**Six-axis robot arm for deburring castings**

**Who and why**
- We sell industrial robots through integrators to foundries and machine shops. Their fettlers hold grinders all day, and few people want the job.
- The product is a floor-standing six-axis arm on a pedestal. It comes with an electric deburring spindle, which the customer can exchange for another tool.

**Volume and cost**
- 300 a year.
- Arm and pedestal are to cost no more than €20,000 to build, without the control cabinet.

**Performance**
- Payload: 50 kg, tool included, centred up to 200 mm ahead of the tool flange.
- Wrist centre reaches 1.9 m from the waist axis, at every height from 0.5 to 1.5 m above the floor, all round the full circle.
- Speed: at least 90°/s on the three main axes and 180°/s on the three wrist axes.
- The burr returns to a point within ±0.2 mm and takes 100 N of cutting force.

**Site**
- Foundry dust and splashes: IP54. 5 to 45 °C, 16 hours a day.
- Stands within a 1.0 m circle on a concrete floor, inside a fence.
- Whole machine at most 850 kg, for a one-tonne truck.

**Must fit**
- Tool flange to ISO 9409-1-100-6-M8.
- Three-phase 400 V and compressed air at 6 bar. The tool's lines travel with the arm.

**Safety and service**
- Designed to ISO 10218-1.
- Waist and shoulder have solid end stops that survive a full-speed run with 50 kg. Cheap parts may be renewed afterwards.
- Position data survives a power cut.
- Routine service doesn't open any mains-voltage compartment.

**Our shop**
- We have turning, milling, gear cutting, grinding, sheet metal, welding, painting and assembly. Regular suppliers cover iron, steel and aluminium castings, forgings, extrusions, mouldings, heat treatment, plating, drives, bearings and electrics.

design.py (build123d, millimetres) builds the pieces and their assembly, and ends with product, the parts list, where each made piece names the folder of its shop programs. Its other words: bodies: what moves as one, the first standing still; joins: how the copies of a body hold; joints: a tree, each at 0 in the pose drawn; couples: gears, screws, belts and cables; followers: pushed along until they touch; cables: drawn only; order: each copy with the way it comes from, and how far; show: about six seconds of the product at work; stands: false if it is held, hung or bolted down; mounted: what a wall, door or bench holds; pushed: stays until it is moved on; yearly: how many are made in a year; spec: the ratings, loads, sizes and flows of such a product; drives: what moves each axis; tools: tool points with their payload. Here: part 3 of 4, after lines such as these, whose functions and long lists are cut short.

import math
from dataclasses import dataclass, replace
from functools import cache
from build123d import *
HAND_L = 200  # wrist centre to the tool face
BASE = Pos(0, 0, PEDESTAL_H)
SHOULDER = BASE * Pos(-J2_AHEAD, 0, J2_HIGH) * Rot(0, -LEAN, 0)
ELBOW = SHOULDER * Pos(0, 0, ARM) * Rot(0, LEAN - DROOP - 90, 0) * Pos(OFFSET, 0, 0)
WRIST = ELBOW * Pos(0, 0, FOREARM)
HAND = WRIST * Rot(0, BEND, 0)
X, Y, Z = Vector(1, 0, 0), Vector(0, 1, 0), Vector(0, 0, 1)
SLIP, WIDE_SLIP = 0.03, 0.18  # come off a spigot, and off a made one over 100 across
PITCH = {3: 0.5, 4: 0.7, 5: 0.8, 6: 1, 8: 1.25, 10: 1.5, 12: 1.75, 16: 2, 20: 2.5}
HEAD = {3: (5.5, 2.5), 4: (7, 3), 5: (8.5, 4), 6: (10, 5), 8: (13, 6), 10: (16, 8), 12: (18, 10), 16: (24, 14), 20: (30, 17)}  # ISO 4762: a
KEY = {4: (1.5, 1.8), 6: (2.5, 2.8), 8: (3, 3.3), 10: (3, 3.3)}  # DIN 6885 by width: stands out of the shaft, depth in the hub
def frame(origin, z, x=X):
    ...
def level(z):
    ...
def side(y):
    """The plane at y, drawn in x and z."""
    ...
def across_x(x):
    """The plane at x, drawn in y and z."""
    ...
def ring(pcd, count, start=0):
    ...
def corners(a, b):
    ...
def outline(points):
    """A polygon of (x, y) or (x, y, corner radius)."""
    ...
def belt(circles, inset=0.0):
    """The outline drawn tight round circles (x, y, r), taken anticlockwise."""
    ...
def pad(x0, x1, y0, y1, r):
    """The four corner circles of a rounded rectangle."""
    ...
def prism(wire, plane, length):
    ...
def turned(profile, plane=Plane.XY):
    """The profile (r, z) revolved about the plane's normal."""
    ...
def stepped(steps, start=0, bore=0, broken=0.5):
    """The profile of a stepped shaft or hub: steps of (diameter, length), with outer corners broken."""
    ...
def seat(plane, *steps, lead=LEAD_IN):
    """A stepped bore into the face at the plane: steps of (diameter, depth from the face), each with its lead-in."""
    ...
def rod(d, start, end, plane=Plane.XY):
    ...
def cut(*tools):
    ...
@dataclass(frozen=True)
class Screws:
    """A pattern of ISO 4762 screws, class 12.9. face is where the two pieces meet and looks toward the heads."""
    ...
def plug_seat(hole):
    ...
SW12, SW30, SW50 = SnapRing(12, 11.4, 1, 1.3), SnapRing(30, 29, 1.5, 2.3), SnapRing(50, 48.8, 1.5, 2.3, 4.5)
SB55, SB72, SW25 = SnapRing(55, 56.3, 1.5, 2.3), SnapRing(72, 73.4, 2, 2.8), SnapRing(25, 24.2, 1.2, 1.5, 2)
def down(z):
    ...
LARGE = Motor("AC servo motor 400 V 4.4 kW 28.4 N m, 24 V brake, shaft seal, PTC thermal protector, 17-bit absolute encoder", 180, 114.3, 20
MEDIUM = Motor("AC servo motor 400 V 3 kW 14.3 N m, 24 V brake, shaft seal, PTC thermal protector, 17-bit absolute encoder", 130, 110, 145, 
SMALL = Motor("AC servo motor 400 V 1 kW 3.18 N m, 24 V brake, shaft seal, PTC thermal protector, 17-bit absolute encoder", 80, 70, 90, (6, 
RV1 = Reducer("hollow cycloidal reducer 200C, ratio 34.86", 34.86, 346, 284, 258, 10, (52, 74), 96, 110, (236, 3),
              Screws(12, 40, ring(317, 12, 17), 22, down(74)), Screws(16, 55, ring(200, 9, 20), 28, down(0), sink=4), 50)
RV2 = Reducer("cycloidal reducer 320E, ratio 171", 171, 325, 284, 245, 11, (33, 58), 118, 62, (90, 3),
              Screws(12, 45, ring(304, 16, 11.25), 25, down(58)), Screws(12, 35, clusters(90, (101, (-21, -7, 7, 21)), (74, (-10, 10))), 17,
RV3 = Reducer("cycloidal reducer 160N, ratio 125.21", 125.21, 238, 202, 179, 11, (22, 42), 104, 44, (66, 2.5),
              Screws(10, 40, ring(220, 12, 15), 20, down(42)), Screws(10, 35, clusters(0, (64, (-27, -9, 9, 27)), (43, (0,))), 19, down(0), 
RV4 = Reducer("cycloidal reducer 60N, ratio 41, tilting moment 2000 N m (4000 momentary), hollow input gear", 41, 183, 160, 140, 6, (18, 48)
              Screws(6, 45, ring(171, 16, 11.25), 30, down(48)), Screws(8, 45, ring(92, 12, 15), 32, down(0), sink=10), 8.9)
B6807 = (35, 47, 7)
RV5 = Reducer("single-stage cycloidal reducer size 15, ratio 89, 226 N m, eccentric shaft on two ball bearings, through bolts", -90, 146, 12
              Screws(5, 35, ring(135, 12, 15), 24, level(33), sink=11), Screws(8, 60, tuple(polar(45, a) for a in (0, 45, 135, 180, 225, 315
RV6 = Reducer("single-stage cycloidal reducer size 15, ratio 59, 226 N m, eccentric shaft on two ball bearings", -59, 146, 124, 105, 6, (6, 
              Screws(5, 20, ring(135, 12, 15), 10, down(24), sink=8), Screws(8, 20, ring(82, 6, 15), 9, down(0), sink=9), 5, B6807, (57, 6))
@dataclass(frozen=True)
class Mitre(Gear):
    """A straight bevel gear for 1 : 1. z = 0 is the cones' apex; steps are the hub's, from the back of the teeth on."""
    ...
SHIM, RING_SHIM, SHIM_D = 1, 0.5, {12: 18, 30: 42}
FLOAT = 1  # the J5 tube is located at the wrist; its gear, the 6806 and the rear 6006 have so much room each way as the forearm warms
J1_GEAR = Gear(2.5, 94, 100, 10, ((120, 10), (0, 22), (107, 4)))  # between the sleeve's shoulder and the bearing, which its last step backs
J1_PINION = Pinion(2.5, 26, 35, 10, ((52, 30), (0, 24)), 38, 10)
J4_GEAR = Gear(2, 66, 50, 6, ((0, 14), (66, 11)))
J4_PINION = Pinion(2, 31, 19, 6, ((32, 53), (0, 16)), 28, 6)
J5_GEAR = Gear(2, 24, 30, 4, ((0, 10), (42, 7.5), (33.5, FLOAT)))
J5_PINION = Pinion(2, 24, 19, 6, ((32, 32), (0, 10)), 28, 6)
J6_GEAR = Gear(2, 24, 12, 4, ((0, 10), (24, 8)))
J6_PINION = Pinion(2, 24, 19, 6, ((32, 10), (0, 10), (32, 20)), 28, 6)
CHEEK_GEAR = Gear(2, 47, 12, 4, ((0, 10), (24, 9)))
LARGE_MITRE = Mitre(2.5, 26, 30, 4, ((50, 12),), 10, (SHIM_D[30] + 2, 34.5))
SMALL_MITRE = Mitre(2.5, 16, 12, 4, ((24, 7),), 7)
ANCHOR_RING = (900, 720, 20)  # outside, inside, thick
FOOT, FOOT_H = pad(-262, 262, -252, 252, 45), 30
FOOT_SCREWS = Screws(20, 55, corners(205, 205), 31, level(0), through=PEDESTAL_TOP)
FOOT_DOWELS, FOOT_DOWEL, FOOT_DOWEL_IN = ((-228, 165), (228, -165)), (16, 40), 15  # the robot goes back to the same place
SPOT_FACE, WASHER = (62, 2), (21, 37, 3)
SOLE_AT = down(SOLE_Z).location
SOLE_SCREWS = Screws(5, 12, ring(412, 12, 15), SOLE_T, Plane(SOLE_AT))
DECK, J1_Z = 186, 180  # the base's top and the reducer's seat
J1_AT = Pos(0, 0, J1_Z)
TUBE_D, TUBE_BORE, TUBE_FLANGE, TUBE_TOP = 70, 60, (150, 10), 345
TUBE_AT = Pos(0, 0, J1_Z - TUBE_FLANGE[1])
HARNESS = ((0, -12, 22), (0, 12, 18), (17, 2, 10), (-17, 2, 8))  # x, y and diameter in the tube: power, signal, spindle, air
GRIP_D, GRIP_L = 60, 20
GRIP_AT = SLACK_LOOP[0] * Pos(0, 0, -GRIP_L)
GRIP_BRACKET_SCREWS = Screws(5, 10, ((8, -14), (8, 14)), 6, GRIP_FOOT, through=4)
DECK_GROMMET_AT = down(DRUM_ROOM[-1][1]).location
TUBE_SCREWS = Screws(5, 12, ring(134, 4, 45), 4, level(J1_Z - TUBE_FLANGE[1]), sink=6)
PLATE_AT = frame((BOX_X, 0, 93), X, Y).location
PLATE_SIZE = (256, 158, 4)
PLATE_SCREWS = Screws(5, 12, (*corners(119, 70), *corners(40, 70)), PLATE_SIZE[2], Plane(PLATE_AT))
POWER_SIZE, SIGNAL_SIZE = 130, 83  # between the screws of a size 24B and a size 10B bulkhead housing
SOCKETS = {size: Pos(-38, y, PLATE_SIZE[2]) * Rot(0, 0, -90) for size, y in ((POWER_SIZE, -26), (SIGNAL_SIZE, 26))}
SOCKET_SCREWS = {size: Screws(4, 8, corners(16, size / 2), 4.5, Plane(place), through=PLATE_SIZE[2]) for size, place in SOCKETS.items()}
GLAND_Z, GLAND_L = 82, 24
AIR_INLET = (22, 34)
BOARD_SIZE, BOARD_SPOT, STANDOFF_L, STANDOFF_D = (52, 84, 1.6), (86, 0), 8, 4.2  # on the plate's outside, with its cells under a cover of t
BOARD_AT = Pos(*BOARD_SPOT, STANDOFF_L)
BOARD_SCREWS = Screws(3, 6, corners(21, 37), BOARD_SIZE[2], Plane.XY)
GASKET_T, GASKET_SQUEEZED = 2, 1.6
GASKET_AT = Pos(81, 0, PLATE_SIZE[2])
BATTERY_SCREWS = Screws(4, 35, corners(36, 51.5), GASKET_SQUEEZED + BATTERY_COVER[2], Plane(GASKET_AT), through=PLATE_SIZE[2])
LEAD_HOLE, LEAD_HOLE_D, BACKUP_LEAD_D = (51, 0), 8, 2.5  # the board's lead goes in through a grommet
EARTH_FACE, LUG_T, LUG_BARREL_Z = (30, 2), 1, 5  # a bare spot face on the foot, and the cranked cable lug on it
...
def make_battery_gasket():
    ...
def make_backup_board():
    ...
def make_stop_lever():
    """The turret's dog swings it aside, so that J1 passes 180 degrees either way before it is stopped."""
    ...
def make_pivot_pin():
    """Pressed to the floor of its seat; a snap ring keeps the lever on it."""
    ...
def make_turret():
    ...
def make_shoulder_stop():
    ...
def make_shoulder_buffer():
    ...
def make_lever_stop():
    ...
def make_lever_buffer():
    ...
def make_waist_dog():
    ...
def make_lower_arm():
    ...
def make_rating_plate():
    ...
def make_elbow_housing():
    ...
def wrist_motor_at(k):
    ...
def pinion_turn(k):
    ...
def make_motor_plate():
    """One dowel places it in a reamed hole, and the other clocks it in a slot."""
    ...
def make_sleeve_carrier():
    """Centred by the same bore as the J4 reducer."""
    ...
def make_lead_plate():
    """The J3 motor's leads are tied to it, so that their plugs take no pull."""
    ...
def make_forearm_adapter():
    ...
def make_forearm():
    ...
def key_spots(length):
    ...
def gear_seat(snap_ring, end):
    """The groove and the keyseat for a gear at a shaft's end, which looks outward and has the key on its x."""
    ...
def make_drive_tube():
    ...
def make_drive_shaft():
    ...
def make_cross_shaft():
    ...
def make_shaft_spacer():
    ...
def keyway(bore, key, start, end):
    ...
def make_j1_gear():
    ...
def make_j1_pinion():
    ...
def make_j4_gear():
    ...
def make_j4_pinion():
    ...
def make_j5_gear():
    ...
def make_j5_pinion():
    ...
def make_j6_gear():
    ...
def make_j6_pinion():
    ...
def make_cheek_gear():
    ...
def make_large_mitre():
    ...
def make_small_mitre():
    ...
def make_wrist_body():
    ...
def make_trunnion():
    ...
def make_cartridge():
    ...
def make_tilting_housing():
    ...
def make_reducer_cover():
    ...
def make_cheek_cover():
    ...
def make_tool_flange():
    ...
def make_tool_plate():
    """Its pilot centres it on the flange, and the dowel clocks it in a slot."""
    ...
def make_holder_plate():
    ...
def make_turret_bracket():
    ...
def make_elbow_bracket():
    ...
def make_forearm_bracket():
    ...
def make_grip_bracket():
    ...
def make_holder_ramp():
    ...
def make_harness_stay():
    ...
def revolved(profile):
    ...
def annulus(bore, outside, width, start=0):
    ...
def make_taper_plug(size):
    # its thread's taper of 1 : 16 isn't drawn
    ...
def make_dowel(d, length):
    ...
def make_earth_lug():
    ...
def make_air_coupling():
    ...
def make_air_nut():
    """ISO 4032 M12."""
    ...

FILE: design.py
def make_harness_grip():
    """Slit to each hole; it takes the harness's pull and twist off the sockets."""
    lip = (GRIP_L - BRACKET_T) / 2
    with BuildPart() as part:
        add(turned(stepped([(GRIP_D + 8, lip), (GRIP_D + 1, GRIP_L - lip)], broken=1.5)))
        cut(*[rod(d, 0, GRIP_L, Plane(Pos(x, y))) for x, y, d in HARNESS])
    return part.part


def make_throat_seal():
    """Slit to each hole, and squeezed round the harness by the turret's throat: it shuts the base from above."""
    with BuildPart() as part:
        add(turned(stepped([(THROAT + 3.5, 10), (THROAT + 12, 6)], -10, broken=1.5)))
        cut(*[rod(d, -10, 6, Plane(Pos(x, y))) for x, y, d in HARNESS])
    return part.part


def make_lead_grommet():
    return revolved(stepped([(LEAD_HOLE_D + 0.4, PLATE_SIZE[2] + 2), (LEAD_HOLE_D + 4, 2)], -2, BACKUP_LEAD_D))


def make_lead_clamp():
    """Its halves squeeze each lead, so that the motors' plugs take no pull."""
    wide, long, high = LEAD_CLAMP
    with BuildPart() as part:
        add(prism(belt(pad(-12, 12, -30, 30, 6)), Plane.XY, LEAD_CLAMP_SCREWS.grip))
        add(prism(belt(pad(-wide / 2, wide / 2, 0, high, 4)), side(long / 2), long))
        cut(*[rod(d, 0, long, side(long / 2).shift_origin((x, long / 2, z))) for pair in ELBOW_LEADS for d, _, (x, z) in pair], *replace(LEAD_CLAMP_SCREWS, face=Plane.XY).cleared())
    return part.part


def make_grommet():
    r = THROAT / 2
    return revolved([(r - 4, -10, 1.5), (r + 1, -10, 1), (r + 1, 0), (r + 4, 0), (r + 4, 4, 1.5), (r - 4, 4, 3)])


@cache
def make_key():
    width, long = SHAFT_KEY
    with BuildPart() as part:
        with BuildSketch(across_x(KEY[width][0] - width)):
            SlotOverall(long, width, rotation=90)
        extrude(amount=width)
    return part.part


@cache
def make_snap_ring(size):
    bore, outside = size.diameters
    with BuildPart() as part:
        with BuildSketch():
            Circle(outside / 2)
            Circle(bore / 2, mode=Mode.SUBTRACT)
            Rectangle(outside, size.wide, align=(Align.MAX, Align.CENTER), mode=Mode.SUBTRACT)
        extrude(amount=size.thick)
    return part.part


@cache
def make_shim(bore, thick):
    return annulus(bore + 0.1, SHIM_D[bore], thick)


@cache
def make_o_ring(bore, cord):
    with BuildPart() as part:
        Torus((bore + cord) / 2, cord / 2)
    return part.part


def o_ring_at(seal, z=0):
    """In its groove, squeezed by a fifth."""
    return Pos(0, 0, z + 0.4 * seal[1]) * make_o_ring(*seal)


def case_o_ring(reducer):
    seal, z = reducer.case_seal
    return Pos(0, 0, z) * make_o_ring(*seal)


def groove(seal):
    bore, cord = seal
    return annulus(bore - 0.3 * cord, bore + 2.3 * cord, 0.8 * cord)


@cache
def make_inner_ring(size):
    bore, outside, width = size
    r, rim = bore / 2, bore / 2 + 0.16 * (outside - bore)
    return revolved([(r, 0.3), (r + 0.3, 0), (rim, 0), (rim, width), (r + 0.3, width), (r, width - 0.3)])


@cache
def make_outer_ring(size, caged=False):
    bore, outside, width = size
    race, lip = (bore + share * (outside - bore) + 0.5 for share in (0.68, 0.32))
    seals = [] if caged else [(race / 2, width - 0.3), (lip / 2, width - 0.3), (lip / 2, 0.3), (race / 2, 0.3)]
    return revolved(stepped([(outside, width)], 0, race, 0.3) + seals)


@cache
def make_cage(size):
    bore, outside, width = size
    return annulus(bore + 0.32 * (outside - bore) + 0.25, bore + 0.68 * (outside - bore) + 0.25, width - 1, 0.5)


@cache
def make_lip_seal(size):
    """Its open side, at z = 0, looks toward the grease."""
    bore, outside, width = size
    r, rim, t = bore / 2, outside / 2, width / 5
    return revolved([(r - 0.2, t), (r + 0.75 * t, t / 2), (r + 1.25 * t, width - t), (rim - t, width - t), (rim - t, 0), (rim, 0), (rim, width), (r + t / 4, width)])


@cache
def make_seal_track():
    (bore, outside, width), (lead, angle) = SEAL_TRACK, TRACK_LEAD
    r = (bore - TRACK_PRESS) / 2
    return revolved([(r, 0), (outside / 2, 0), (outside / 2, width - lead), (outside / 2 - lead * math.tan(math.radians(angle)), width), (r, width)])


def make_end_cap():
    return revolved([(0, 0), (CHAMBER / 2, 0), (CHAMBER / 2, -CAP_T), (CHAMBER / 2 - 2, -CAP_T), (CHAMBER / 2 - 2, -2), (0, -2)])


def shaft_key(d, key, start, end):
    return prism(outline([(0, -key / 2), (d / 2 + KEY[key][0], -key / 2), (d / 2 + KEY[key][0], key / 2), (0, key / 2)]), level(start), end - start)


def motor_outline(motor, inset=0):
    """Square, with the corners notched for the screws."""
    half, notch = motor.square / 2 - inset, motor.pcd / 8 ** 0.5 - HEAD[motor.screw[0]][0] / 2 - 1.5 - inset
    return outline([p for k in range(4) for p in [(*tuple(Vector(x, y).rotate(Axis.Z, 90 * k))[:2], r) for x, y, r in ((half, notch, 2), (notch, notch, 5), (notch, half, 2))]])


def motor_socket(motor, k):
    d = (motor.plug, ENCODER_PLUG)[k]
    return Screws(16 if d > 22 else 12, 8, ((0, 0),), 0, Plane(motor.sockets[k]), through=9), rod(d, -8, 0, Plane(motor.sockets[k]))


@cache
def make_stator(motor):
    """Flange, wound stator and both bearing housings."""
    flange, end, _, _ = motor.ends
    half, journal = motor.square / 2, motor.shaft[0] / 2 + 1
    with BuildPart() as part:
        add(prism(belt(pad(-half, half, -half, half, half / 9)), Plane.XY, flange))
        add(prism(motor_outline(motor), level(flange), end - flange))
        add(rod(motor.spigot - SLIP, -3, 0))
        cut(turned([(0, -3), (journal, -3), (journal, 2), (journal + 6, 2), (journal + 6, 10), (journal, 10), (journal, 16), (0.55 * half, 16), (0.55 * half, end - 18),
                    (journal, end - 18), (journal, end - 12), (journal + 6, end - 12), (journal + 6, end - 4), (journal, end - 4), (journal, end), (0, end)]))
        flutes = [Box(4, half / 9, end - flange - 24, mode=Mode.PRIVATE).moved(Rot(0, 0, 90 * k) * Pos(half, j * half / 3.2, (end + flange) / 2)) for k in range(4) for j in (-1, 0, 1)]
        cut(groove(motor.seal), *motor.screws().cleared(), *flutes)
    return part.part


@cache
def make_brake(motor):
    _, start, end, _ = motor.ends
    socket, boss = motor_socket(motor, 0)
    with BuildPart() as part:
        add([prism(motor_outline(motor, 0.5), level(start), end - start), boss])
        cut(rod(motor.shaft[0] + 2, start, end), rod(0.5 * motor.square + 2, start + 9.7, start + 14.3), *socket.tapped())
    return part.part


@cache
def make_encoder(motor):
    _, _, start, end = motor.ends
    socket, boss = motor_socket(motor, 1)
    with BuildPart() as part:
        add(prism(motor_outline(motor, 1), level(start), end - start))
        chamfer(part.edges().group_by(Axis.Z)[-1], 1)
        add(boss)
        cut(rod(46, start, end - 5), *socket.tapped())
    return part.part


@cache
def make_rotor(motor):
    """Shaft with its key, magnets, brake disc and code disc."""
    (d, long, key), (_, stator, brake, _) = motor.shaft, motor.ends
    steps = [(d, long + 17), (0.55 * motor.square - 1.5, stator - 36), (d, 29), (0.5 * motor.square, 4), (d, brake - stator - 6), (40, 2)]
    with BuildPart() as part:
        add([turned(stepped(steps, -long)), shaft_key(d, key, 2 - long, -0.25 * long)])
        cut(*shaft_end(motor).tapped())
    return part.part


def shaft_end(motor):
    """The screw that holds a reducer's input gear on the shaft; a pinion's goes into the same thread."""
    return Screws(10 if motor is LARGE else 6, 30, ((0, 0),), 16, down(-motor.shaft[1]))


@cache
def make_motor_bearing(motor):
    return annulus(motor.shaft[0] + 0.04, motor.shaft[0] + 13.96, 7.9, 0.05)


@cache
def make_motor_plug(d):
    thread = 16 if d > 22 else 12
    with BuildPart() as part:
        add(turned(stepped([(thread, 8), (d + 2, 0.3 * d), (d - 1, 0.95 * d)], -8, broken=1)))
        add(turned(stepped([(d - 4, 0.9 * d), (0.7 * d, 0.3 * d)], broken=1), frame((0, 0, 0.8 * d), Y)))
    return part.part


def plug_at(k, which):
    """The angled power (0) or encoder (1) plug on the motor of axis k + 1; its cable leaves along y."""
    return MOTORS[k] * KINDS[k].sockets[which] * Rot(0, 0, PLUG_TURNS[k])


@cache
def make_case(reducer):
    """With the ring of pins and the outer rings of the main bearings."""
    (start, end), r, inside, nose = reducer.flange, (reducer.body_d - SLIP) / 2, reducer.carrier_d / 2 + 0.02, reducer.nose
    (seal_bore, cord), seal_z = reducer.case_seal
    a, b = 0.38 * reducer.length + 0.05, 0.68 * reducer.length - 0.05
    front = [(r - 0.5, nose), (r, nose + 0.5), (r, start)] if start > nose else []
    with BuildPart() as part:
        add(turned([(inside, nose), *front, (reducer.flange_d / 2, start), (reducer.flange_d / 2, end), (r, end), (r, reducer.length - 0.5), (r - 0.5, reducer.length),
                    (inside, reducer.length), (inside, b), (inside - 1.5, b), (inside - 1.5, a), (inside, a)]))
        cut(*replace(reducer.case_screws, grip=min(reducer.case_screws.grip, end - start), sink=0 if reducer is RV5 else reducer.case_screws.sink).cleared())
        cut(annulus(seal_bore, reducer.body_d + 1, 1.3 * cord, seal_z - 0.65 * cord))
    return part.part


@cache
def make_carrier(reducer):
    """With the two cycloid discs, their cranks or pins, and the inner rings of the main bearings."""
    r, bore, a, b = (reducer.carrier_d - SLIP) / 2, reducer.bore / 2, 0.38 * reducer.length, 0.68 * reducer.length
    with BuildPart() as part:
        add(turned([(bore, 0), (r - 0.5, 0), (r, 0.5), (r, a), (r - 1.5, a), (r - 1.5, b), (r, b), (r, reducer.length), (bore, reducer.length), (bore, b), (bore + 3, b), (bore + 3, a), (bore, a)]))
        cut(groove(reducer.seal), *(reducer.carrier_screws.cleared() if reducer is RV5 else reducer.carrier_screws.tapped()))
        if reducer is RV1:
            cut(groove(TUBE_SEAL), drain(0, reducer.length))
        if reducer.ways:
            cut(*[rod(reducer.ways[1], 0, reducer.length, Plane(Pos(*spot))) for spot in ring(reducer.ways[0], 3, 60)])
        if reducer.input_bearing:
            _, outside, width = reducer.input_bearing
            cut(*[seat(face, (outside, width + 1), lead=0) for face in (down(0), level(reducer.length))])
    return part.part


def input_steps(reducer, start):
    a, b, d = 0.38 * reducer.length + 0.05, 0.68 * reducer.length - 0.05, reducer.bore - 0.1
    return [(d, a - start), (d + 5, b - a), (d, reducer.length - b)]


def make_j1_centre_sleeve():
    steps = input_steps(RV1, 4) + [(108, J1_GEAR_Z - J1_Z - RV1.length), (J1_GEAR.bore, GEAR_ROOM_TOP + J1_BEARING[2] - J1_GEAR_Z)]
    with BuildPart() as part:
        add([turned(stepped(steps, 4, broken=0)), shaft_key(J1_GEAR.bore, J1_GEAR.key, J1_GEAR_Z - J1_Z + 2, J1_GEAR_Z - J1_Z + 30)])
        cut(rod(TUBE_D + 8, 0, 200))
    return part.part


def input_gear(reducer, motor, motor_z):
    """The reducer's own input gear, bored for the motor's shaft; it comes out with the motor."""
    d, long, key = motor.shaft
    with BuildPart() as part:
        add(turned(stepped([(reducer.bore - 0.1, reducer.length - 14), (d + 16, motor_z - 22 - reducer.length)], 14, broken=1)))
        cut(rod(d, motor_z - long, motor_z), keyway(d, key, motor_z - long, motor_z), *replace(shaft_end(motor), sink=long + 40).placed(Pos(0, 0, motor_z)).cleared())
    return part.part


def make_j2_input_gear():
    return input_gear(RV2, LARGE, J2_MOTOR_Y - CARRIER_Y)


def make_j3_input_gear():
    return input_gear(RV3, MEDIUM, J3_MOTOR_Y - CARRIER_Y)


def make_j4_centre_sleeve():
    """The reducer's hollow input gear, in the elbow's frame."""
    d, shoulder, journal = J4_GEAR.bore, J4_GEAR_Z + J4_GEAR.end, SLEEVE_CARRIER_END + SW50.end
    with BuildPart() as part:
        add(turned(stepped([(d, shoulder - SLEEVE_START), SLEEVE_COLLAR, (d, journal - SLEEVE_CARRIER_Z), (RV4.bore - 0.1, J4_Z - 4 - journal)], SLEEVE_START)))
        add(shaft_key(d, J4_GEAR.key, shoulder - 19, shoulder - 1))
        cut(seat(down(SLEEVE_START), (B6806[1], B6806[2] + FLOAT), (38, B6806[2] + 2), (SLEEVE_BORE, J4_Z), lead=0.3), SW50.groove(down(J4_GEAR_Z)), SW50.groove(level(SLEEVE_CARRIER_END)))
    return part.part


def eccentric_shaft(reducer, start, mitre, snap_ring):
    """A wrist reducer's input, in the frame of its mitre gear; the reducer begins at start."""
    journal, _, width = reducer.input_bearing
    tip, between, collar = mitre.ring_z - snap_ring.end, reducer.length - 2 * (width + 1), (journal + 3.5, 0.5)
    steps = [(mitre.bore, mitre.seat - tip), (journal, start + 1 + width - mitre.seat), collar, (reducer.bore - 1, between - 2 * collar[1]), collar, (journal, width)]
    with BuildPart() as part:
        add(turned(stepped(steps, tip)))  # its two eccentrics are drawn as one round
        cut(*gear_seat(snap_ring, down(tip)))
    return part.part


def make_j5_input_shaft():
    return eccentric_shaft(RV5, -J5_AT.position.Y, LARGE_MITRE, SW30)


def make_j6_input_shaft():
    return eccentric_shaft(RV6, J6_Z - RV6.length - CHEEK_CENTRES, SMALL_MITRE, SW12)


@cache
def make_holder(ball):
    """A conduit holder with its latch; the ball type lets the conduit swivel."""
    # ribbed jaws, in the size of each conduit, line the bore
    high, half = (BALL_HOLDER_H, 57) if ball else (HOLDER_H, 47)
    bore = HARNESS_D / 2 + 1
    rim = [(bore + 8, -31), (bore + 12, -31), (33, -22), (40, -12, 20), (40, -6), (42, -6), (42, 6), (40, 6), (40, 12, 20), (33, 22), (bore + 12, 31), (bore + 8, 31), (bore, 8, 30), (bore, -8, 30)] if ball else \
        [(bore + 2, -22), (28, -22), (28, -15), (31, -15, 2), (31, 15, 2), (28, 15), (28, 22), (bore + 2, 22), (bore, 12), (bore, -12)]
    with BuildPart() as part:
        add(prism(belt(pad(-half, half, -14, 14, 7)), Plane.XY, HOLDER_FOOT))
        add(prism(outline([(-27, 5), (27, 5), (22, high - bore - 0.5), (-22, high - bore - 0.5)]), side(11), 22))
        add(turned(rim, frame((0, 0, high), Y)))
        top = high + (42 if ball else 31)
        add(prism(belt(pad(-10, 10, top - 6, top + 7, 4)), side(5), 10))
        cut(*holder_screws(Pos(), ball).cleared())
    return part.part


def socket_insert(size, inset=0.0):
    return belt(pad(-17, 17, 12.5 - size / 2, size / 2 - 12.5, 2), inset)


def make_bulkhead(size):
    """A rectangular industrial socket. Its modules unclip from their frame, and pass the tube and the grommets one by one."""
    screws, half = SOCKET_SCREWS[size].seen_from(SOCKETS[size]), size / 2
    with BuildPart() as part:
        add([prism(belt(pad(-21.5, 21.5, -half - 5, half + 5, 4)), Plane.XY, screws.grip), prism(belt(pad(-21.5, 21.5, 5 - half, half - 5, 4)), Plane.XY, 26), prism(socket_insert(size), level(-14), 54)])
        cut(*screws.cleared())
    return part.part


def gland_at(size):
    return frame((0, 5 - size / 2, GLAND_Z), -Y)


def make_hood(size):
    """Its plug, with the cable's gland at one end."""
    half = size / 2 - 5
    with BuildPart() as part:
        add(prism(outline([(-half, 26), (half, 26), (half, 104, 14), (-half, 104, 5)]), across_x(-21.5), 43))
        add(turned(stepped([(34, 8), (30, GLAND_L - 8)], broken=1), gland_at(size)))
        cut(prism(socket_insert(size, 0.015), level(26), 14))  # the grip of the contacts is drawn as a tight fit
    return part.part


def make_box(size, screws):
    wide, long, high = size
    with BuildPart() as part:
        add(prism(belt(pad(-wide / 2, wide / 2, -long / 2, long / 2, 6)), Plane.XY, high))
        cut(*replace(screws, face=Plane.XY).cleared())
    return part.part


def make_io_sockets():
    with BuildPart() as part:
        add(prism(belt(pad(-28, 28, -56, -4, 4)), level(IO_BOX[2]), 3))
        add([rod(14, IO_BOX[2] + 3, IO_BOX[2] + 9, Plane(Pos(x, y - 30))) for x, y in corners(14, 13)])
    return part.part


def make_spindle_body():
    long, wide, high = SPINDLE
    with BuildPart() as part:
        add(prism(belt(pad(-wide / 2, wide / 2, 0, high, 5)), across_x(-long / 2), long))
        cut(rod(60, -long / 2, long / 2 - 12, spindle_axis()), *SPINDLE_SCREWS.tapped())
    return part.part


def spindle_axis():
    return frame((0, 0, SPINDLE[2] / 2), X, Y)


def make_spindle_cap():
    long, wide, high = SPINDLE
    with BuildPart() as part:
        add(Solid.make_loft([across_x(long / 2 + x) * belt(pad(-wide / 2 + i, wide / 2 - i, 2 + i, high - i, 12)) for x, i in ((0, 0), (24, 0), (46, 20))], ruled=True))
        add(prism(belt(pad(-14, 14, high - 4, high + 26, 5)), across_x(long / 2 + 1), 22))
        add(turned(stepped([(32, 46), (24, 62)], long / 2 - 56, broken=2), frame((0, 0, high + 19), X, Y)))
    return part.part


def make_spindle_nose():
    """The rotor with its ER 32 nut and a carbide burr."""
    long = SPINDLE[0]
    with BuildPart() as part:
        add(turned(stepped([(12, 25), (8, 15), (48, 22), (34, 10), (76, 46), (60, long - 12)], -long / 2 - 118, broken=1), spindle_axis()))
    return part.part


def make_air_regulator():
    """One outlet purges the spindle's nose, and the other blows chips off the burr."""
    with BuildPart() as part:
        add([prism(belt(pad(-10, 36, -56, 56, 6)), Plane.XY, 6), turned([(0, -36), (44, -36, 12), (44, 36, 12), (0, 36)], frame((0, 0, 45), Y)), rod(14, 80, 100, Plane(Pos(12, 0)))])
        cut(*FILTER_SCREWS.cleared())
    return part.part


TUBE_SEAL = (116, 2.5)
ENCODER_PLUG, PLUG_TURNS = 18, (0, 180, 0, 180, 180, 180)
J5_INPUT = frame((0, 0, 0), -Y, Z).location
CROSS_1_AT, CROSS_2_AT = WRIST * CROSS * Rot(0, 0, CROSS_1_TURN), HAND * CROSS_2 * Rot(0, 0, CROSS_2_TURN)
J6_INPUT = HAND * Rot(0, 0, J6_INPUT_TURN)
MOTORS = (BASE * J1_MOTOR_AT, BASE * J2_MOTOR_AT, ELBOW * J3_MOTOR_AT, *[ELBOW * wrist_motor_at(k) for k in range(3)])
KINDS = (LARGE, LARGE, MEDIUM, SMALL, SMALL, SMALL)
ROTORS = (BASE * J1_MOTOR_AT * J1_ROTOR_TURN, BASE * J2_MOTOR_AT, ELBOW * J3_AT * Pos(0, 0, J3_MOTOR_Y - CARRIER_Y), *[ELBOW * pinion_turn(k) * down(MOTOR_FACE).location for k in range(3)])
FACING_BACK = down(0).location


def on_rotor(k, pinion):
    return pinion, ROTORS[k] * down(pinion.depth - KINDS[k].shaft[1]).location


GEARS = {  # each gear's copy, and where it sits
    "J1 gear-1": (J1_GEAR, BASE * Pos(0, 0, J1_GEAR_Z)),
    "J1 pinion-1": on_rotor(0, J1_PINION),
    "J4 gear-1": (J4_GEAR, ELBOW * Pos(0, 0, J4_GEAR_Z)),
    "J4 pinion-1": on_rotor(3, J4_PINION),
    "J5 pinion-1": on_rotor(4, J5_PINION),
    "J6 pinion-1": on_rotor(5, J6_PINION),
    "J5 gear-1": (J5_GEAR, ELBOW * Pos(0, 0, J5_GEAR_Z)),
    "J6 gear-1": (J6_GEAR, ELBOW * Pos(0, 0, J6_GEAR_Z)),
    "Large mitre-1": (LARGE_MITRE, WRIST * FACING_BACK),
    "Large mitre-2": (LARGE_MITRE, WRIST * J5_INPUT),
    "Small mitre-1": (SMALL_MITRE, WRIST * FACING_BACK),
    "Small mitre-2": (SMALL_MITRE, CROSS_1_AT),
    "Small mitre-3": (SMALL_MITRE, CROSS_2_AT),
    "Small mitre-4": (SMALL_MITRE, J6_INPUT * Pos(0, 0, CHEEK_CENTRES)),
    "Cheek gear-1": (CHEEK_GEAR, CROSS_1_AT * Pos(0, 0, CHEEK_OUT + SHIM)),
    "Cheek gear-2": (CHEEK_GEAR, CROSS_2_AT * Pos(0, 0, CHEEK_OUT + SHIM)),
}
SHAFTS = (  # place, diameter, length
    (ELBOW * Pos(0, 0, DRIVE_TUBE[2]), DRIVE_TUBE[0], DRIVE_TUBE[3] - DRIVE_TUBE[2]),
    (ELBOW * Pos(0, 0, DRIVE_SHAFT[1]), DRIVE_SHAFT[0], DRIVE_SHAFT[2] - DRIVE_SHAFT[1]),
    *[(at * Pos(0, 0, CROSS_SHAFT[1]), CROSS_SHAFT[0], CROSS_SHAFT[2] - CROSS_SHAFT[1]) for at in (CROSS_1_AT, CROSS_2_AT)])
KEYS_AT = [place * Pos(d / 2, 0, z) for place, d, length in SHAFTS for z in key_spots(length)] + [
    place * Pos(gear.bore / 2, 0, gear.ring_z - size.end + key_spots(0)[0]) for (gear, place), size in ((GEARS["Large mitre-2"], SW30), (GEARS["Small mitre-4"], SW12))]
AT_6820 = BASE * Pos(0, 0, GEAR_ROOM_TOP)
AT_6810 = (ELBOW * Pos(0, 0, SLEEVE_CARRIER_Z), ELBOW * Pos(0, 0, SLEEVE_CARRIER_END - B6810[2]))
AT_6806 = ELBOW * Pos(0, 0, SLEEVE_START)
AT_6814 = WRIST * CROSS * Pos(0, 0, CHEEK_OUT - TRUNNION_FLANGE[1] - B6814[2])
AT_6006 = (ELBOW * Pos(0, 0, ADAPTER_END - 5 - B6006[2]), ELBOW * Pos(0, 0, TUBE_RING_Z))
AT_6801 = (ELBOW * Pos(0, 0, DRIVE_TUBE[2]), ELBOW * Pos(0, 0, SHAFT_RING_Z))
AT_6701 = AT_6801[1] * Pos(0, 0, -SW12.thick - SPACER[2] - B6701[2])
AT_6001 = [at * Pos(0, 0, z) for at in (CROSS_1_AT, CROSS_2_AT) for z in (SMALL_MITRE.seat, CHEEK_OUT - B6001[2])]
RING_OF_BORE = {size.d: size for size in (SW12, SW30, SW50)}
SNAP_RINGS = {  # the copy that each ring holds: its size and place
    **{name: (RING_OF_BORE[gear.bore], place * down(gear.ring_z).location) for name, (gear, place) in GEARS.items() if isinstance(gear, Mitre)},
    **{name: (RING_OF_BORE[gear.bore], place * FACING_BACK) for name, (gear, place) in GEARS.items() if gear in (J4_GEAR, J5_GEAR, J6_GEAR)},
    **{name: (SW12, place * Pos(0, 0, gear.end)) for name, (gear, place) in GEARS.items() if gear is CHEEK_GEAR},
    "Bearing 6810 inner-2": (SW50, ELBOW * Pos(0, 0, SLEEVE_CARRIER_END)),
    "Bearing 6006 inner-2": (SW30, AT_6006[1] * FACING_BACK),
    "Bearing 6801 inner-2": (SW12, AT_6801[1] * FACING_BACK),
    "Bearing 6006 outer-2": (SB55, WRIST * Pos(0, 0, -LARGE_MITRE.seat)),
    "End cap-1": (SB72, WRIST * Pos(0, 0, CAP_Z)),
    "Pivot pin-1": (SW25, BASE * LEVER_AT * Pos(0, 0, PIVOT_RING_Z)),
}
SHIMS = {name: (gear.bore, place * Pos(0, 0, -SHIM if gear is CHEEK_GEAR else gear.end))  # the gear that each shim backs: its bore and place
         for name, (gear, place) in GEARS.items() if gear in (LARGE_MITRE, SMALL_MITRE, J6_GEAR, CHEEK_GEAR)}
RING_SHIMS = {name: (gear.bore, place * Pos(0, 0, gear.ring_z)) for name, (gear, place) in GEARS.items() if isinstance(gear, Mitre)}
GREASED = {"base": (BASE, "base"), "turret": (BASE, "turret"), "arm": (SHOULDER, "lower arm"), "elbow": (ELBOW, "elbow"), "adapter": (ELBOW * ADAPTER_AT, "forearm"),  # frame, body
           "wrist": (WRIST, "forearm"), "cheek": (HAND * CROSS, "hand"), "hand": (HAND, "hand")}
PLUGS = [(room, link * plug_seat(plug)) for room, (link, _) in GREASED.items() for plug in GREASE_HOLES[room]]
OUTLETS = (HAND * J5_AT * plug_seat(COVER_OUTLET), HAND * plug_seat(FLANGE_OUTLET))
HOLDERS = [BASE * TURRET_HOLDER, *[SHOULDER * p for p in (*RECESS_HOLDERS, ARM_HOLDER)], HAND * TOOL_HOLDER, BASE * STAY_HOLDER]
BALL_HOLDERS = [BASE * TURRET_BALL, SHOULDER * ARM_BALL, ELBOW * HARNESS_BALL, ELBOW * ELBOW_BALL, ELBOW * FOREARM_BALL]
PLATE = BASE * PLATE_AT
EARTHS = (BASE * BASE_EARTH.places[0] * Rot(0, 0, -30), SHOULDER * ARM_EARTH.places[0])
SCREWS = {  # name: pattern, the frame that it is given in, its body
    "Foot screw": (FOOT_SCREWS, BASE, "base"),
    "Sole screw": (SOLE_SCREWS, BASE, "base"),
    "Battery cover screw": (BATTERY_SCREWS, PLATE, "base"),
    "Tube screw": (TUBE_SCREWS, BASE, "base"),
    "Plate screw": (PLATE_SCREWS, BASE, "base"),
    "Socket screw": (SOCKET_SCREWS[POWER_SIZE], PLATE, "base"),
    "Signal socket screw": (SOCKET_SCREWS[SIGNAL_SIZE], PLATE, "base"),
    "Grip bracket screw": (GRIP_BRACKET_SCREWS, BASE, "base"),
    "Board screw": (BOARD_SCREWS, PLATE * BOARD_AT, "base"),
    "Base earth screw": (replace(BASE_EARTH, grip=LUG_T + EARTH_WASHER[2]), BASE, "base"),
    "Lever stop screw": (LEVER_STOP.screws, BASE * LEVER_STOPS_AT[0], "base"),
    "Near lever stop screw": (LEVER_STOP.screws, BASE * LEVER_STOPS_AT[1], "base"),
    "Lever buffer screw": (LEVER_STOP.buffer_screw, BASE * LEVER_STOPS_AT[0], "base"),
    "Near lever buffer screw": (LEVER_STOP.buffer_screw, BASE * LEVER_STOPS_AT[1], "base"),
    "J1 carrier screw": (RV1.carrier_screws, BASE * J1_AT, "base"),
    "J1 case screw": (RV1.case_screws, BASE * J1_AT, "turret"),
    "J1 motor screw": (LARGE.screws(), MOTORS[0], "turret"),
    "J1 pinion screw": (J1_PINION.screw, GEARS["J1 pinion-1"][1], "J1 rotor"),
    "Dog screw": (DOG.screws, BASE * DOG_AT, "turret"),

    "J2 case screw": (RV2.case_screws, BASE * J2_AT, "turret"),
    "J2 motor screw": (LARGE.screws(), MOTORS[1], "turret"),
    "J2 input screw": (shaft_end(LARGE), ROTORS[1], "J2 rotor"),
    "Rear stop screw": (BUMPER.screws, BASE * BUMPERS_AT[0], "turret"),
    "Front stop screw": (BUMPER.screws, BASE * BUMPERS_AT[1], "turret"),
    "Rear buffer screw": (BUMPER.buffer_screw, BASE * BUMPERS_AT[0], "turret"),
    "Front buffer screw": (BUMPER.buffer_screw, BASE * BUMPERS_AT[1], "turret"),
    "Turret bracket screw": (TURRET_BRACKET_SCREWS, BASE, "turret"),
    "Terminal box screw": (IO_BOX_SCREWS, BASE, "turret"),
    "Turret holder screw": (BRACKET_SCREWS[0], BASE, "turret"),
    "Turret swivel screw": (BRACKET_SCREWS[1], BASE, "turret"),
    "Stay screw": (STAY_SCREWS, BASE, "turret"),
    "Stay holder screw": (BRACKET_SCREWS[5], BASE, "turret"),
    "J2 carrier screw": (RV2.carrier_screws, SHOULDER * J2_ON_ARM, "lower arm"),
    "J3 carrier screw": (RV3.carrier_screws, SHOULDER * J3_ON_ARM, "lower arm"),
    "Arm earth screw": (replace(ARM_EARTH, grip=LUG_T + EARTH_WASHER[2]), SHOULDER, "lower arm"),
    "Lower recess screw": (RECESS_SCREWS[0], SHOULDER, "lower arm"),
    "Ramp screw": (RAMP_SCREWS, SHOULDER, "lower arm"),
    "Upper recess screw": (RECESS_SCREWS[1], SHOULDER, "lower arm"),
    "Arm holder screw": (ARM_HOLDER_SCREWS, SHOULDER, "lower arm"),
    "Arm swivel screw": (ARM_BALL_SCREWS, SHOULDER, "lower arm"),
    "J3 case screw": (RV3.case_screws, ELBOW * J3_AT, "elbow"),
    "J3 motor screw": (MEDIUM.screws(), MOTORS[2], "elbow"),
    "J3 input screw": (shaft_end(MEDIUM), ROTORS[2], "J3 rotor"),
    "Lead plate screw": (LEAD_PLATE_SCREWS, ELBOW * LEAD_PLATE_AT, "elbow"),
    "Motor plate screw": (MOTOR_PLATE_SCREWS, ELBOW, "elbow"),
    "J4 motor screw": (SMALL.screws(), MOTORS[3], "elbow"),
    "J5 motor screw": (SMALL.screws(), MOTORS[4], "elbow"),
    "J6 motor screw": (SMALL.screws(), MOTORS[5], "elbow"),
    "J4 pinion screw": (J4_PINION.screw, GEARS["J4 pinion-1"][1], "J4 rotor"),
    "J5 pinion screw": (J5_PINION.screw, GEARS["J5 pinion-1"][1], "J5 rotor"),
    "J6 pinion screw": (J6_PINION.screw, GEARS["J6 pinion-1"][1], "J6 rotor"),
    "Sleeve carrier screw": (SLEEVE_CARRIER_SCREWS, ELBOW, "elbow"),
    "J4 case screw": (RV4.case_screws, ELBOW * J4_AT, "elbow"),
    "Elbow bracket screw": (ELBOW_BRACKET_SCREWS, ELBOW, "elbow"),
    "Lead clamp screw": (LEAD_CLAMP_SCREWS, ELBOW, "elbow"),
    "Harness swivel screw": (BRACKET_SCREWS[2], ELBOW, "elbow"),
    "Elbow swivel screw": (BRACKET_SCREWS[3], ELBOW, "elbow"),
    "J4 carrier screw": (RV4.carrier_screws, ELBOW * J4_AT, "forearm"),
    "Forearm screw": (ROOT_SCREWS, ELBOW, "forearm"),
    "Wrist screw": (WRIST_SCREWS, ELBOW, "forearm"),
    "Forearm bracket screw": (PAD_SCREWS[0], ELBOW, "forearm"),
    "Forearm swivel screw": (BRACKET_SCREWS[4], ELBOW, "forearm"),
    "J5 carrier screw": (RV5.carrier_screws, WRIST * J5_AT, "forearm"),
    "Trunnion screw": (TRUNNION_SCREWS, WRIST * CROSS, "forearm"),
    "J5 case screw": (RV5.case_screws, HAND * J5_AT, "hand"),
    "Cartridge screw": (CARTRIDGE_SCREWS, HAND * CROSS_2, "hand"),
    "Cheek screw": (CHEEK_SCREWS, HAND * CROSS, "hand"),
    "J6 case screw": (RV6.case_screws, HAND * J6_AT, "hand"),
    "J6 carrier screw": (RV6.carrier_screws, HAND * J6_AT, "flange"),
    "Tool screw": (TOOL_SCREWS, HAND, "flange"),
    "Spindle screw": (SPINDLE_SCREWS, HAND * SPINDLE_AT, "flange"),
    "Regulator screw": (FILTER_SCREWS, HAND * FILTER_AT, "flange"),
    "Tool holder screw": (TOOL_HOLDER_SCREWS, HAND, "flange"),
}


def fitted(name):
    pattern, place, _ = SCREWS[name]
    return pattern.fitted(place)


def snap_rings(size):
    return [place * make_snap_ring(size) for kind, place in SNAP_RINGS.values() if kind is size]


def shims(table, bore, thick):
    return [place * make_shim(bore, thick) for kind, place in table.values() if kind == bore]


if __name__ == "__main__":
    assembly = Compound(children=[
        Pos(0, 0, 0) * make_pedestal_foot(),  # Pedestal foot-1
        Pos(0, 0, ANCHOR_RING[2]) * make_pedestal_shell(),  # Pedestal shell-1
        BASE * make_pedestal_top(),  # Pedestal top-1
        BASE * make_base(),  # Base-1
        *[BASE * place * Pos(0, 0, FOOT_H - SPOT_FACE[1]) * annulus(*WASHER) for place in FOOT_SCREWS.places],  # Foot washer
        *[BASE * Pos(*spot, -FOOT_DOWEL_IN) * make_dowel(*FOOT_DOWEL) for spot in FOOT_DOWELS],  # Foot dowel
        BASE * SOLE_AT * make_sole_cover(),  # Sole cover-1
        BASE * TUBE_AT * make_cable_tube(),  # Cable tube-1
        PLATE * make_connector_plate(),  # Connector plate-1
        PLATE * SOCKETS[POWER_SIZE] * make_bulkhead(POWER_SIZE),  # Bulkhead socket-1
        PLATE * SOCKETS[POWER_SIZE] * make_hood(POWER_SIZE),  # Cable plug-1
        PLATE * SOCKETS[SIGNAL_SIZE] * make_bulkhead(SIGNAL_SIZE),  # Signal socket-1
        PLATE * SOCKETS[SIGNAL_SIZE] * make_hood(SIGNAL_SIZE),  # Signal plug-1
        *[PLATE * BOARD_AT * place * Pos(0, 0, -STANDOFF_L) * annulus(3, STANDOFF_D, STANDOFF_L) for place in BOARD_SCREWS.places],  # Standoff
        PLATE * BOARD_AT * make_backup_board(),  # Backup board-1
        PLATE * Pos(*LEAD_HOLE) * make_lead_grommet(),  # Lead grommet-1
        PLATE * GASKET_AT * make_battery_gasket(),  # Battery gasket-1
        PLATE * GASKET_AT * Pos(0, 0, GASKET_SQUEEZED) * make_battery_cover(),  # Battery cover-1
        PLATE * Pos(*AIR_INLET, PLATE_SIZE[2]) * make_air_coupling(),  # Air coupling-1
        PLATE * Pos(*AIR_INLET, -10.8) * make_air_nut(),  # Air nut-1
        *[place * make_earth_lug() for place in EARTHS],  # Earth lug
        *[place * Pos(0, 0, LUG_T) * annulus(*EARTH_WASHER) for place in EARTHS],  # Earth washer
        BASE * make_grip_bracket(),  # Grip bracket-1
        BASE * GRIP_AT * make_harness_grip(),  # Harness grip-1
        BASE * DECK_GROMMET_AT * make_grommet(),  # Grommet-1
        BASE * THROAT_SEAL_AT * make_throat_seal(),  # Throat seal-1
        BASE * LEVER_AT * make_stop_lever(),  # Stop lever-1
        BASE * LEVER_AT * make_pivot_pin(),  # Pivot pin-1
        *[BASE * place * make_lever_stop() for place in LEVER_STOPS_AT],  # Lever stop
        *[BASE * place * LEVER_STOP.buffer_at * make_lever_buffer() for place in LEVER_STOPS_AT],  # Lever buffer
        BASE * make_turret(),  # Turret-1
        BASE * DOG_AT * make_waist_dog(),  # Waist dog-1
        *[BASE * place * make_shoulder_stop() for place in BUMPERS_AT],  # Shoulder stop
        *[BASE * place * BUMPER.buffer_at * make_shoulder_buffer() for place in BUMPERS_AT],  # Shoulder buffer
        SHOULDER * make_lower_arm(),  # Lower arm-1
        SHOULDER * RATING_PLATE_AT * make_rating_plate(),  # Rating plate-1
        ELBOW * make_elbow_housing(),  # Elbow housing-1
        ELBOW * make_motor_plate(),  # Motor plate-1
        ELBOW * make_sleeve_carrier(),  # Sleeve carrier-1
        *[ELBOW * Pos(*spot, GEARBOX_BACK - PLATE_DOWEL[1] / 2) * make_dowel(*PLATE_DOWEL) for spot in PLATE_DOWELS],  # Plate dowel
        ELBOW * LEAD_PLATE_AT * make_lead_plate(),  # Lead plate-1
        ELBOW * ADAPTER_AT * make_forearm_adapter(),  # Forearm adapter-1
        ELBOW * FOREARM_AT * make_forearm(),  # Forearm-1
        *[ELBOW * Pos(x, 0, z - PLATE_DOWEL[1] / 2) * make_dowel(*PLATE_DOWEL) for x, z in ((ROOT_DOWEL_X, ADAPTER_END), (WRIST_DOWEL_X, FOREARM_END))],  # Forearm dowel
        WRIST * make_wrist_body(),  # Wrist body-1
        WRIST * Pos(0, 0, CAP_Z) * make_end_cap(),  # End cap-1
        WRIST * CROSS * make_trunnion(),  # Trunnion-1
        HAND * make_tilting_housing(),  # Tilting housing-1
        HAND * CROSS_2 * make_cartridge(),  # Cartridge-1
        HAND * J5_AT * make_reducer_cover(),  # Reducer cover-1
        HAND * CROSS * make_cheek_cover(),  # Cheek cover-1
        HAND * make_tool_flange(),  # Tool flange-1
        # reducers
        BASE * J1_AT * make_case(RV1),  # J1 reducer case-1
        BASE * J1_AT * make_carrier(RV1),  # J1 reducer carrier-1
        BASE * J1_AT * make_j1_centre_sleeve(),  # J1 reducer input-1
        BASE * J2_AT * make_case(RV2),  # J2 reducer case-1
        SHOULDER * J2_ON_ARM * make_carrier(RV2),  # J2 reducer carrier-1
        BASE * J2_AT * make_j2_input_gear(),  # J2 reducer input-1
        ELBOW * J3_AT * make_case(RV3),  # J3 reducer case-1
        SHOULDER * J3_ON_ARM * make_carrier(RV3),  # J3 reducer carrier-1
        ELBOW * J3_AT * make_j3_input_gear(),  # J3 reducer input-1
        ELBOW * J4_AT * make_case(RV4),  # J4 reducer case-1
        ELBOW * J4_AT * make_carrier(RV4),  # J4 reducer carrier-1
        ELBOW * make_j4_centre_sleeve(),  # J4 reducer input-1
        HAND * J5_AT * make_case(RV5),  # J5 reducer case-1
        WRIST * J5_AT * make_carrier(RV5),  # J5 reducer carrier-1
        GEARS["Large mitre-2"][1] * make_j5_input_shaft(),  # J5 reducer input-1
        *[WRIST * J5_AT * at * make_inner_ring(B6807) for at in RV5.input_bearings],  # J5 reducer bearing inner
        *[WRIST * J5_AT * at * make_outer_ring(B6807) for at in RV5.input_bearings],  # J5 reducer bearing outer
        HAND * J6_AT * make_case(RV6),  # J6 reducer case-1
        HAND * J6_AT * make_carrier(RV6),  # J6 reducer carrier-1
        GEARS["Small mitre-4"][1] * make_j6_input_shaft(),  # J6 reducer input-1
        *[HAND * J6_AT * at * make_inner_ring(B6807) for at in RV6.input_bearings],  # J6 reducer bearing inner
        *[HAND * J6_AT * at * make_outer_ring(B6807) for at in RV6.input_bearings],  # J6 reducer bearing outer
        # motors, from J1 to J6
        *[place * make_stator(LARGE) for place in MOTORS[:2]],  # Large motor stator
        *[place * make_rotor(LARGE) for place in ROTORS[:2]],  # Large motor rotor
        *[place * make_brake(LARGE) for place in MOTORS[:2]],  # Large motor brake
        *[place * make_encoder(LARGE) for place in MOTORS[:2]],  # Large motor encoder
        *[place * at * make_motor_bearing(LARGE) for place in MOTORS[:2] for at in LARGE.bearings],  # Large motor bearing
        MOTORS[2] * make_stator(MEDIUM),  # Medium motor stator-1
        ROTORS[2] * make_rotor(MEDIUM),  # Medium motor rotor-1
        MOTORS[2] * make_brake(MEDIUM),  # Medium motor brake-1
        MOTORS[2] * make_encoder(MEDIUM),  # Medium motor encoder-1
        *[MOTORS[2] * at * make_motor_bearing(MEDIUM) for at in MEDIUM.bearings],  # Medium motor bearing
        *[place * make_stator(SMALL) for place in MOTORS[3:]],  # Small motor stator
        *[place * make_rotor(SMALL) for place in ROTORS[3:]],  # Small motor rotor
        *[place * make_brake(SMALL) for place in MOTORS[3:]],  # Small motor brake
        *[place * make_encoder(SMALL) for place in MOTORS[3:]],  # Small motor encoder
        *[place * at * make_motor_bearing(SMALL) for place in MOTORS[3:] for at in SMALL.bearings],  # Small motor bearing
        *[plug_at(k, 0) * make_motor_plug(LARGE.plug) for k in range(3)],  # Large power plug
        *[plug_at(k, 0) * make_motor_plug(SMALL.plug) for k in range(3, 6)],  # Small power plug
        *[plug_at(k, 1) * make_motor_plug(ENCODER_PLUG) for k in range(6)],  # Encoder plug
        # gears and shafts
        GEARS["J1 gear-1"][1] * make_j1_gear(),  # J1 gear-1
        GEARS["J1 pinion-1"][1] * make_j1_pinion(),  # J1 pinion-1
        GEARS["J4 gear-1"][1] * make_j4_gear(),  # J4 gear-1
        GEARS["J4 pinion-1"][1] * make_j4_pinion(),  # J4 pinion-1
        GEARS["J5 gear-1"][1] * make_j5_gear(),  # J5 gear-1
        GEARS["J5 pinion-1"][1] * make_j5_pinion(),  # J5 pinion-1
        GEARS["J6 gear-1"][1] * make_j6_gear(),  # J6 gear-1
        GEARS["J6 pinion-1"][1] * make_j6_pinion(),  # J6 pinion-1
        *[place * make_large_mitre() for gear, place in GEARS.values() if gear is LARGE_MITRE],  # Large mitre
        *[place * make_small_mitre() for gear, place in GEARS.values() if gear is SMALL_MITRE],  # Small mitre
        *[place * make_cheek_gear() for gear, place in GEARS.values() if gear is CHEEK_GEAR],  # Cheek gear
        *snap_rings(SW12),  # Snap ring SW12
        *snap_rings(SW25),  # Snap ring SW25
        *snap_rings(SW30),  # Snap ring SW30
        *snap_rings(SW50),  # Snap ring SW50
        *snap_rings(SB55),  # Snap ring SB55
        *snap_rings(SB72),  # Snap ring SB72
        *shims(SHIMS, 12, SHIM),  # Shim 12
        *shims(SHIMS, 30, SHIM),  # Shim 30
        *shims(RING_SHIMS, 12, RING_SHIM),  # Ring shim 12
        *shims(RING_SHIMS, 30, RING_SHIM),  # Ring shim 30
        SHAFTS[0][0] * make_drive_tube(),  # Drive tube-1
        SHAFTS[1][0] * make_drive_shaft(),  # Drive shaft-1
        *[place * make_cross_shaft() for place, _, _ in SHAFTS[2:]],  # Cross shaft
        *[place * make_key() for place in KEYS_AT],  # Key
        *[AT_6701 * Pos(0, 0, z) * make_shaft_spacer() for z in (-SPACER[2], B6701[2])],  # Shaft spacer
        # bearings and seals
        AT_6820 * make_inner_ring(J1_BEARING),  # Bearing 6820 inner-1
        AT_6820 * make_outer_ring(J1_BEARING),  # Bearing 6820 outer-1
        *[place * make_inner_ring(B6810) for place in AT_6810],  # Bearing 6810 inner
        *[place * make_outer_ring(B6810) for place in AT_6810],  # Bearing 6810 outer
        AT_6701 * make_inner_ring(B6701),  # Bearing 6701 inner-1
        AT_6701 * make_outer_ring(B6701),  # Bearing 6701 outer-1
        AT_6806 * make_inner_ring(B6806),  # Bearing 6806 inner-1
        AT_6806 * make_outer_ring(B6806),  # Bearing 6806 outer-1
        AT_6814 * make_inner_ring(B6814),  # Bearing 6814 inner-1
        AT_6814 * make_outer_ring(B6814),  # Bearing 6814 outer-1
        *[place * make_inner_ring(B6006) for place in AT_6006],  # Bearing 6006 inner
        *[place * make_outer_ring(B6006) for place in AT_6006],  # Bearing 6006 outer
        *[place * make_inner_ring(B6801) for place in AT_6801],  # Bearing 6801 inner
        *[place * make_cage(B6801) for place in AT_6801],  # Bearing 6801 cage
        *[place * make_outer_ring(B6801, True) for place in AT_6801],  # Bearing 6801 outer
        *[place * make_inner_ring(B6001) for place in AT_6001],  # Bearing 6001 inner
        *[place * make_cage(B6001) for place in AT_6001],  # Bearing 6001 cage
        *[place * make_outer_ring(B6001, True) for place in AT_6001],  # Bearing 6001 outer
        BASE * Pos(0, 0, J1_SEAL_Z) * make_lip_seal(J1_SEAL),  # Lip seal-1
        AT_6006[0] * Pos(0, 0, -SEAL_GAP - FOREARM_SEAL[2]) * make_lip_seal(FOREARM_SEAL),  # Tube lip seal-1
        AT_6006[1] * down(-SEAL_GAP).location * make_lip_seal(FOREARM_SEAL),  # Tube lip seal-2
        AT_6006[0] * FACING_BACK * make_seal_track(),  # Seal track-1
        AT_6006[1] * Pos(0, 0, -SW30.slot - SEAL_TRACK[2]) * make_seal_track(),  # Seal track-2
        HAND * CROSS * down(CHEEK_SEAL_Y).location * make_lip_seal(CHEEK_SEAL),  # Cheek lip seal-1
        BASE * J1_AT * o_ring_at(TUBE_SEAL),  # Tube O-ring-1
        BASE * DRAIN_AT * o_ring_at(DRAIN_SEAL, -DRAIN_SEAT[1]),  # Drain O-ring-1
        BASE * J1_AT * o_ring_at(RV1.seal),  # J1 O-ring-1
        BASE * J2_AT * o_ring_at(RV2.seal),  # J2 O-ring-1
        ELBOW * J3_AT * o_ring_at(RV3.seal),  # J3 O-ring-1
        ELBOW * J4_AT * o_ring_at(RV4.seal),  # J4 O-ring-1
        WRIST * J5_AT * o_ring_at(RV5.seal),  # J5 O-ring-1
        HAND * J6_AT * o_ring_at(RV6.seal),  # J6 O-ring-1
        BASE * J1_AT * case_o_ring(RV1),  # J1 case O-ring-1
        BASE * J2_AT * case_o_ring(RV2),  # J2 case O-ring-1
        ELBOW * J3_AT * case_o_ring(RV3),  # J3 case O-ring-1
        ELBOW * J4_AT * case_o_ring(RV4),  # J4 case O-ring-1
        HAND * J5_AT * case_o_ring(RV5),  # J5 case O-ring-1
        HAND * J6_AT * case_o_ring(RV6),  # J6 case O-ring-1
        *[place * o_ring_at(LARGE.seal) for place in MOTORS[:2]],  # Large motor O-ring
        MOTORS[2] * o_ring_at(MEDIUM.seal),  # Medium motor O-ring-1
        *[place * o_ring_at(SMALL.seal) for place in MOTORS[3:]],  # Small motor O-ring
        *[place * make_taper_plug(10) for _, place in PLUGS],  # Grease plug
        *[place * make_taper_plug(8) for place in OUTLETS],  # Outlet plug
        # dress pack and tool
        BASE * make_turret_bracket(),  # Turret bracket-1
        BASE * STAY_AT * make_harness_stay(),  # Harness stay-1
        ELBOW * make_elbow_bracket(),  # Elbow bracket-1
        ELBOW * make_forearm_bracket(),  # Forearm bracket-1
        SHOULDER * RECESS_HOLDERS[0] * Pos(0, 0, -HOLDER_PLATE[2]) * make_holder_plate(),  # Holder plate-1
        SHOULDER * make_holder_ramp(),  # Holder ramp-1
        *[place * make_holder(False) for place in HOLDERS],  # Conduit holder
        *[place * make_holder(True) for place in BALL_HOLDERS],  # Swivel holder
        ELBOW * LEAD_CLAMP_AT * make_lead_clamp(),  # Lead clamp-1
        BASE * IO_BOX_AT * make_box(IO_BOX, IO_BOX_SCREWS),  # Terminal box-1
        BASE * IO_BOX_AT * make_io_sockets(),  # Terminal sockets-1
        HAND * TOOL_AT * make_tool_plate(),  # Tool plate-1
        HAND * Pos(FLANGE_DOWEL[0], 0, HAND_L - FLANGE_DOWEL[2] + 1) * make_dowel(FLANGE_DOWEL[1], 20),  # Tool dowel-1
        HAND * SPINDLE_AT * make_spindle_body(),  # Spindle body-1
        HAND * SPINDLE_AT * make_spindle_cap(),  # Spindle fan cap-1
        HAND * SPINDLE_AT * make_spindle_nose(),  # Spindle nose-1
        HAND * FILTER_AT * make_air_regulator(),  # Air regulator-1
        # screws
        *fitted("Foot screw"),  # Foot screw
        *fitted("Sole screw"),  # Sole screw
        *fitted("Battery cover screw"),  # Battery cover screw
        *fitted("Tube screw"),  # Tube screw
        *fitted("Plate screw"),  # Plate screw
        *fitted("Socket screw"),  # Socket screw
        *fitted("Signal socket screw"),  # Signal socket screw
        *fitted("Grip bracket screw"),  # Grip bracket screw
        *fitted("Board screw"),  # Board screw
        *fitted("Base earth screw"),  # Base earth screw
        *fitted("Lever stop screw"),  # Lever stop screw
        *fitted("Near lever stop screw"),  # Near lever stop screw
        *fitted("Lever buffer screw"),  # Lever buffer screw
        *fitted("Near lever buffer screw"),  # Near lever buffer screw
        *fitted("J1 carrier screw"),  # J1 carrier screw
        *fitted("J1 case screw"),  # J1 case screw
        *fitted("J1 motor screw"),  # J1 motor screw
        *fitted("J1 pinion screw"),  # J1 pinion screw
        *fitted("Dog screw"),  # Dog screw
        *fitted("J2 case screw"),  # J2 case screw
        *fitted("J2 motor screw"),  # J2 motor screw
        *fitted("J2 input screw"),  # J2 input screw
        *fitted("Rear stop screw"),  # Rear stop screw
        *fitted("Front stop screw"),  # Front stop screw
        *fitted("Rear buffer screw"),  # Rear buffer screw
        *fitted("Front buffer screw"),  # Front buffer screw
        *fitted("Turret bracket screw"),  # Turret bracket screw
        *fitted("Terminal box screw"),  # Terminal box screw
        *fitted("Turret holder screw"),  # Turret holder screw
        *fitted("Turret swivel screw"),  # Turret swivel screw
        *fitted("Stay screw"),  # Stay screw
        *fitted("Stay holder screw"),  # Stay holder screw
        *fitted("J2 carrier screw"),  # J2 carrier screw
        *fitted("J3 carrier screw"),  # J3 carrier screw
        *fitted("Arm earth screw"),  # Arm earth screw
        *fitted("Lower recess screw"),  # Lower recess screw
        *fitted("Ramp screw"),  # Ramp screw
        *fitted("Upper recess screw"),  # Upper recess screw
        *fitted("Arm holder screw"),  # Arm holder screw
        *fitted("Arm swivel screw"),  # Arm swivel screw
        *fitted("J3 case screw"),  # J3 case screw
        *fitted("J3 motor screw"),  # J3 motor screw
        *fitted("J3 input screw"),  # J3 input screw
        *fitted("Lead plate screw"),  # Lead plate screw
        *fitted("Motor plate screw"),  # Motor plate screw
        *fitted("J4 motor screw"),  # J4 motor screw
        *fitted("J5 motor screw"),  # J5 motor screw
        *fitted("J6 motor screw"),  # J6 motor screw
        *fitted("J4 pinion screw"),  # J4 pinion screw
        *fitted("J5 pinion screw"),  # J5 pinion screw
        *fitted("J6 pinion screw"),  # J6 pinion screw
        *fitted("Sleeve carrier screw"),  # Sleeve carrier screw
        *fitted("J4 case screw"),  # J4 case screw
        *fitted("Elbow bracket screw"),  # Elbow bracket screw
        *fitted("Lead clamp screw"),  # Lead clamp screw
        *fitted("Harness swivel screw"),  # Harness swivel screw
        *fitted("Elbow swivel screw"),  # Elbow swivel screw
        *fitted("J4 carrier screw"),  # J4 carrier screw
        *fitted("Forearm screw"),  # Forearm screw
        *fitted("Wrist screw"),  # Wrist screw
        *fitted("Forearm bracket screw"),  # Forearm bracket screw
        *fitted("Forearm swivel screw"),  # Forearm swivel screw
        *fitted("J5 carrier screw"),  # J5 carrier screw
        *fitted("Trunnion screw"),  # Trunnion screw
        *fitted("J5 case screw"),  # J5 case screw
        *fitted("Cartridge screw"),  # Cartridge screw
        *fitted("Cheek screw"),  # Cheek screw
        *fitted("J6 case screw"),  # J6 case screw
        *fitted("J6 carrier screw"),  # J6 carrier screw
        *fitted("Tool screw"),  # Tool screw
        *fitted("Spindle screw"),  # Spindle screw
        *fitted("Regulator screw"),  # Regulator screw
        *fitted("Tool holder screw"),  # Tool holder screw
    ])


# ================================================================ the product
ORANGE, BLACK, DARK, BRIGHT = "#fca312 paint", "#1c1b1b plastic", "blackened steel", "zinc steel"

IRON, DUCTILE, LIGHT_CAST, LIGHT, SOFT_LIGHT = "cast iron", "ductile iron", "aluminium A356", "aluminium 6061-T6", "aluminium 6061-T4"
MILD, STRONG, SHEET, C45, GEAR_STEEL = "mild steel S235", "structural steel S355", "steel DC01", "steel C45", "alloy steel 42CrMo4"
MADE = {
    "Pedestal foot": (MILD, ORANGE), "Pedestal shell": (MILD, ORANGE), "Pedestal top": (MILD, ORANGE),
    "Base": (IRON, ORANGE), "Turret": (DUCTILE, ORANGE), "Lower arm": (DUCTILE, ORANGE), "Elbow housing": (LIGHT_CAST, ORANGE),
    "Forearm": (LIGHT_CAST, ORANGE), "Wrist body": (DUCTILE, ORANGE), "Tilting housing": (LIGHT_CAST, ORANGE),
    "Motor plate": (LIGHT, ORANGE), "Forearm adapter": (LIGHT, ORANGE), "Reducer cover": (LIGHT, ORANGE), "Cheek cover": (LIGHT, ORANGE),
    "Cable tube": (DUCTILE, "steel"), "Trunnion": (C45, "steel"), "Cartridge": (C45, "steel"), "Tool flange": (C45, DARK), "Sleeve carrier": (LIGHT, "aluminium"),
    "Stop lever": (GEAR_STEEL, DARK), "Pivot pin": (GEAR_STEEL, DARK), "Waist dog": (C45, DARK), "Shoulder stop": (C45, DARK), "Lever stop": (C45, DARK),
    "Shoulder buffer": (SOFT_LIGHT, "aluminium"), "Lever buffer": (MILD, BRIGHT),
    "Drive tube": (C45, "steel"), "Drive shaft": ("hardened shaft steel", "steel"), "Cross shaft": ("hardened shaft steel", "steel"), "Shaft spacer": (MILD, "steel"),
    **{name.rpartition("-")[0]: (GEAR_STEEL, "steel") for name in GEARS},
    "Connector plate": (MILD, BRIGHT), "Holder plate": (SHEET, BRIGHT), "Elbow bracket": (STRONG, BRIGHT), "Turret bracket": (STRONG, "black paint"), "Forearm bracket": (STRONG, "black paint"),
    "Tool plate": (LIGHT, "#3a3230 paint"), "Backup board": ("FR4", "green"), "Lead plate": (STRONG, "#3a3230 paint"),
    "Grip bracket": (STRONG, BRIGHT), "Harness stay": (STRONG, BRIGHT), "Rating plate": ("aluminium 5052-H32", "aluminium"),
    "Sole cover": (SHEET, BRIGHT), "Battery cover": (LIGHT, "aluminium"), "Battery gasket": ("rubber NBR", "black rubber"), "Holder ramp": (STRONG, BRIGHT),
}


def bought(name, finish, material="steel", kg=None, threads=()):
    return {"bought": name, "finish": finish, "material": material, **({"grams": round(1000 * kg)} if kg else {}), **({"threads": list(threads)} if threads else {})}


def male(d, length, pitch=None):
    return [{"male": True, "d": d, "pitch": pitch or PITCH[d], "from": [0, 0, 0], "to": [0, 0, -length]}]


def motor_pieces(size, motor):
    return {
        f"{size} motor stator": bought(motor.name, "#2a2726 paint", kg=0.56 * motor.kg),
        f"{size} motor rotor": bought(motor.name, "steel", kg=0.22 * motor.kg, threads=shaft_end(motor).threads()),
        f"{size} motor brake": bought(motor.name, "#2a2726 paint", kg=0.15 * motor.kg, threads=motor_socket(motor, 0)[0].threads()),
        f"{size} motor encoder": bought(motor.name, "#353131 paint", "aluminium", 0.06 * motor.kg, motor_socket(motor, 1)[0].threads()),
        f"{size} motor bearing": bought(motor.name, "steel"),
        f"{size} motor O-ring": {"bought": "ORING {}x{}".format(*motor.seal)},
    }
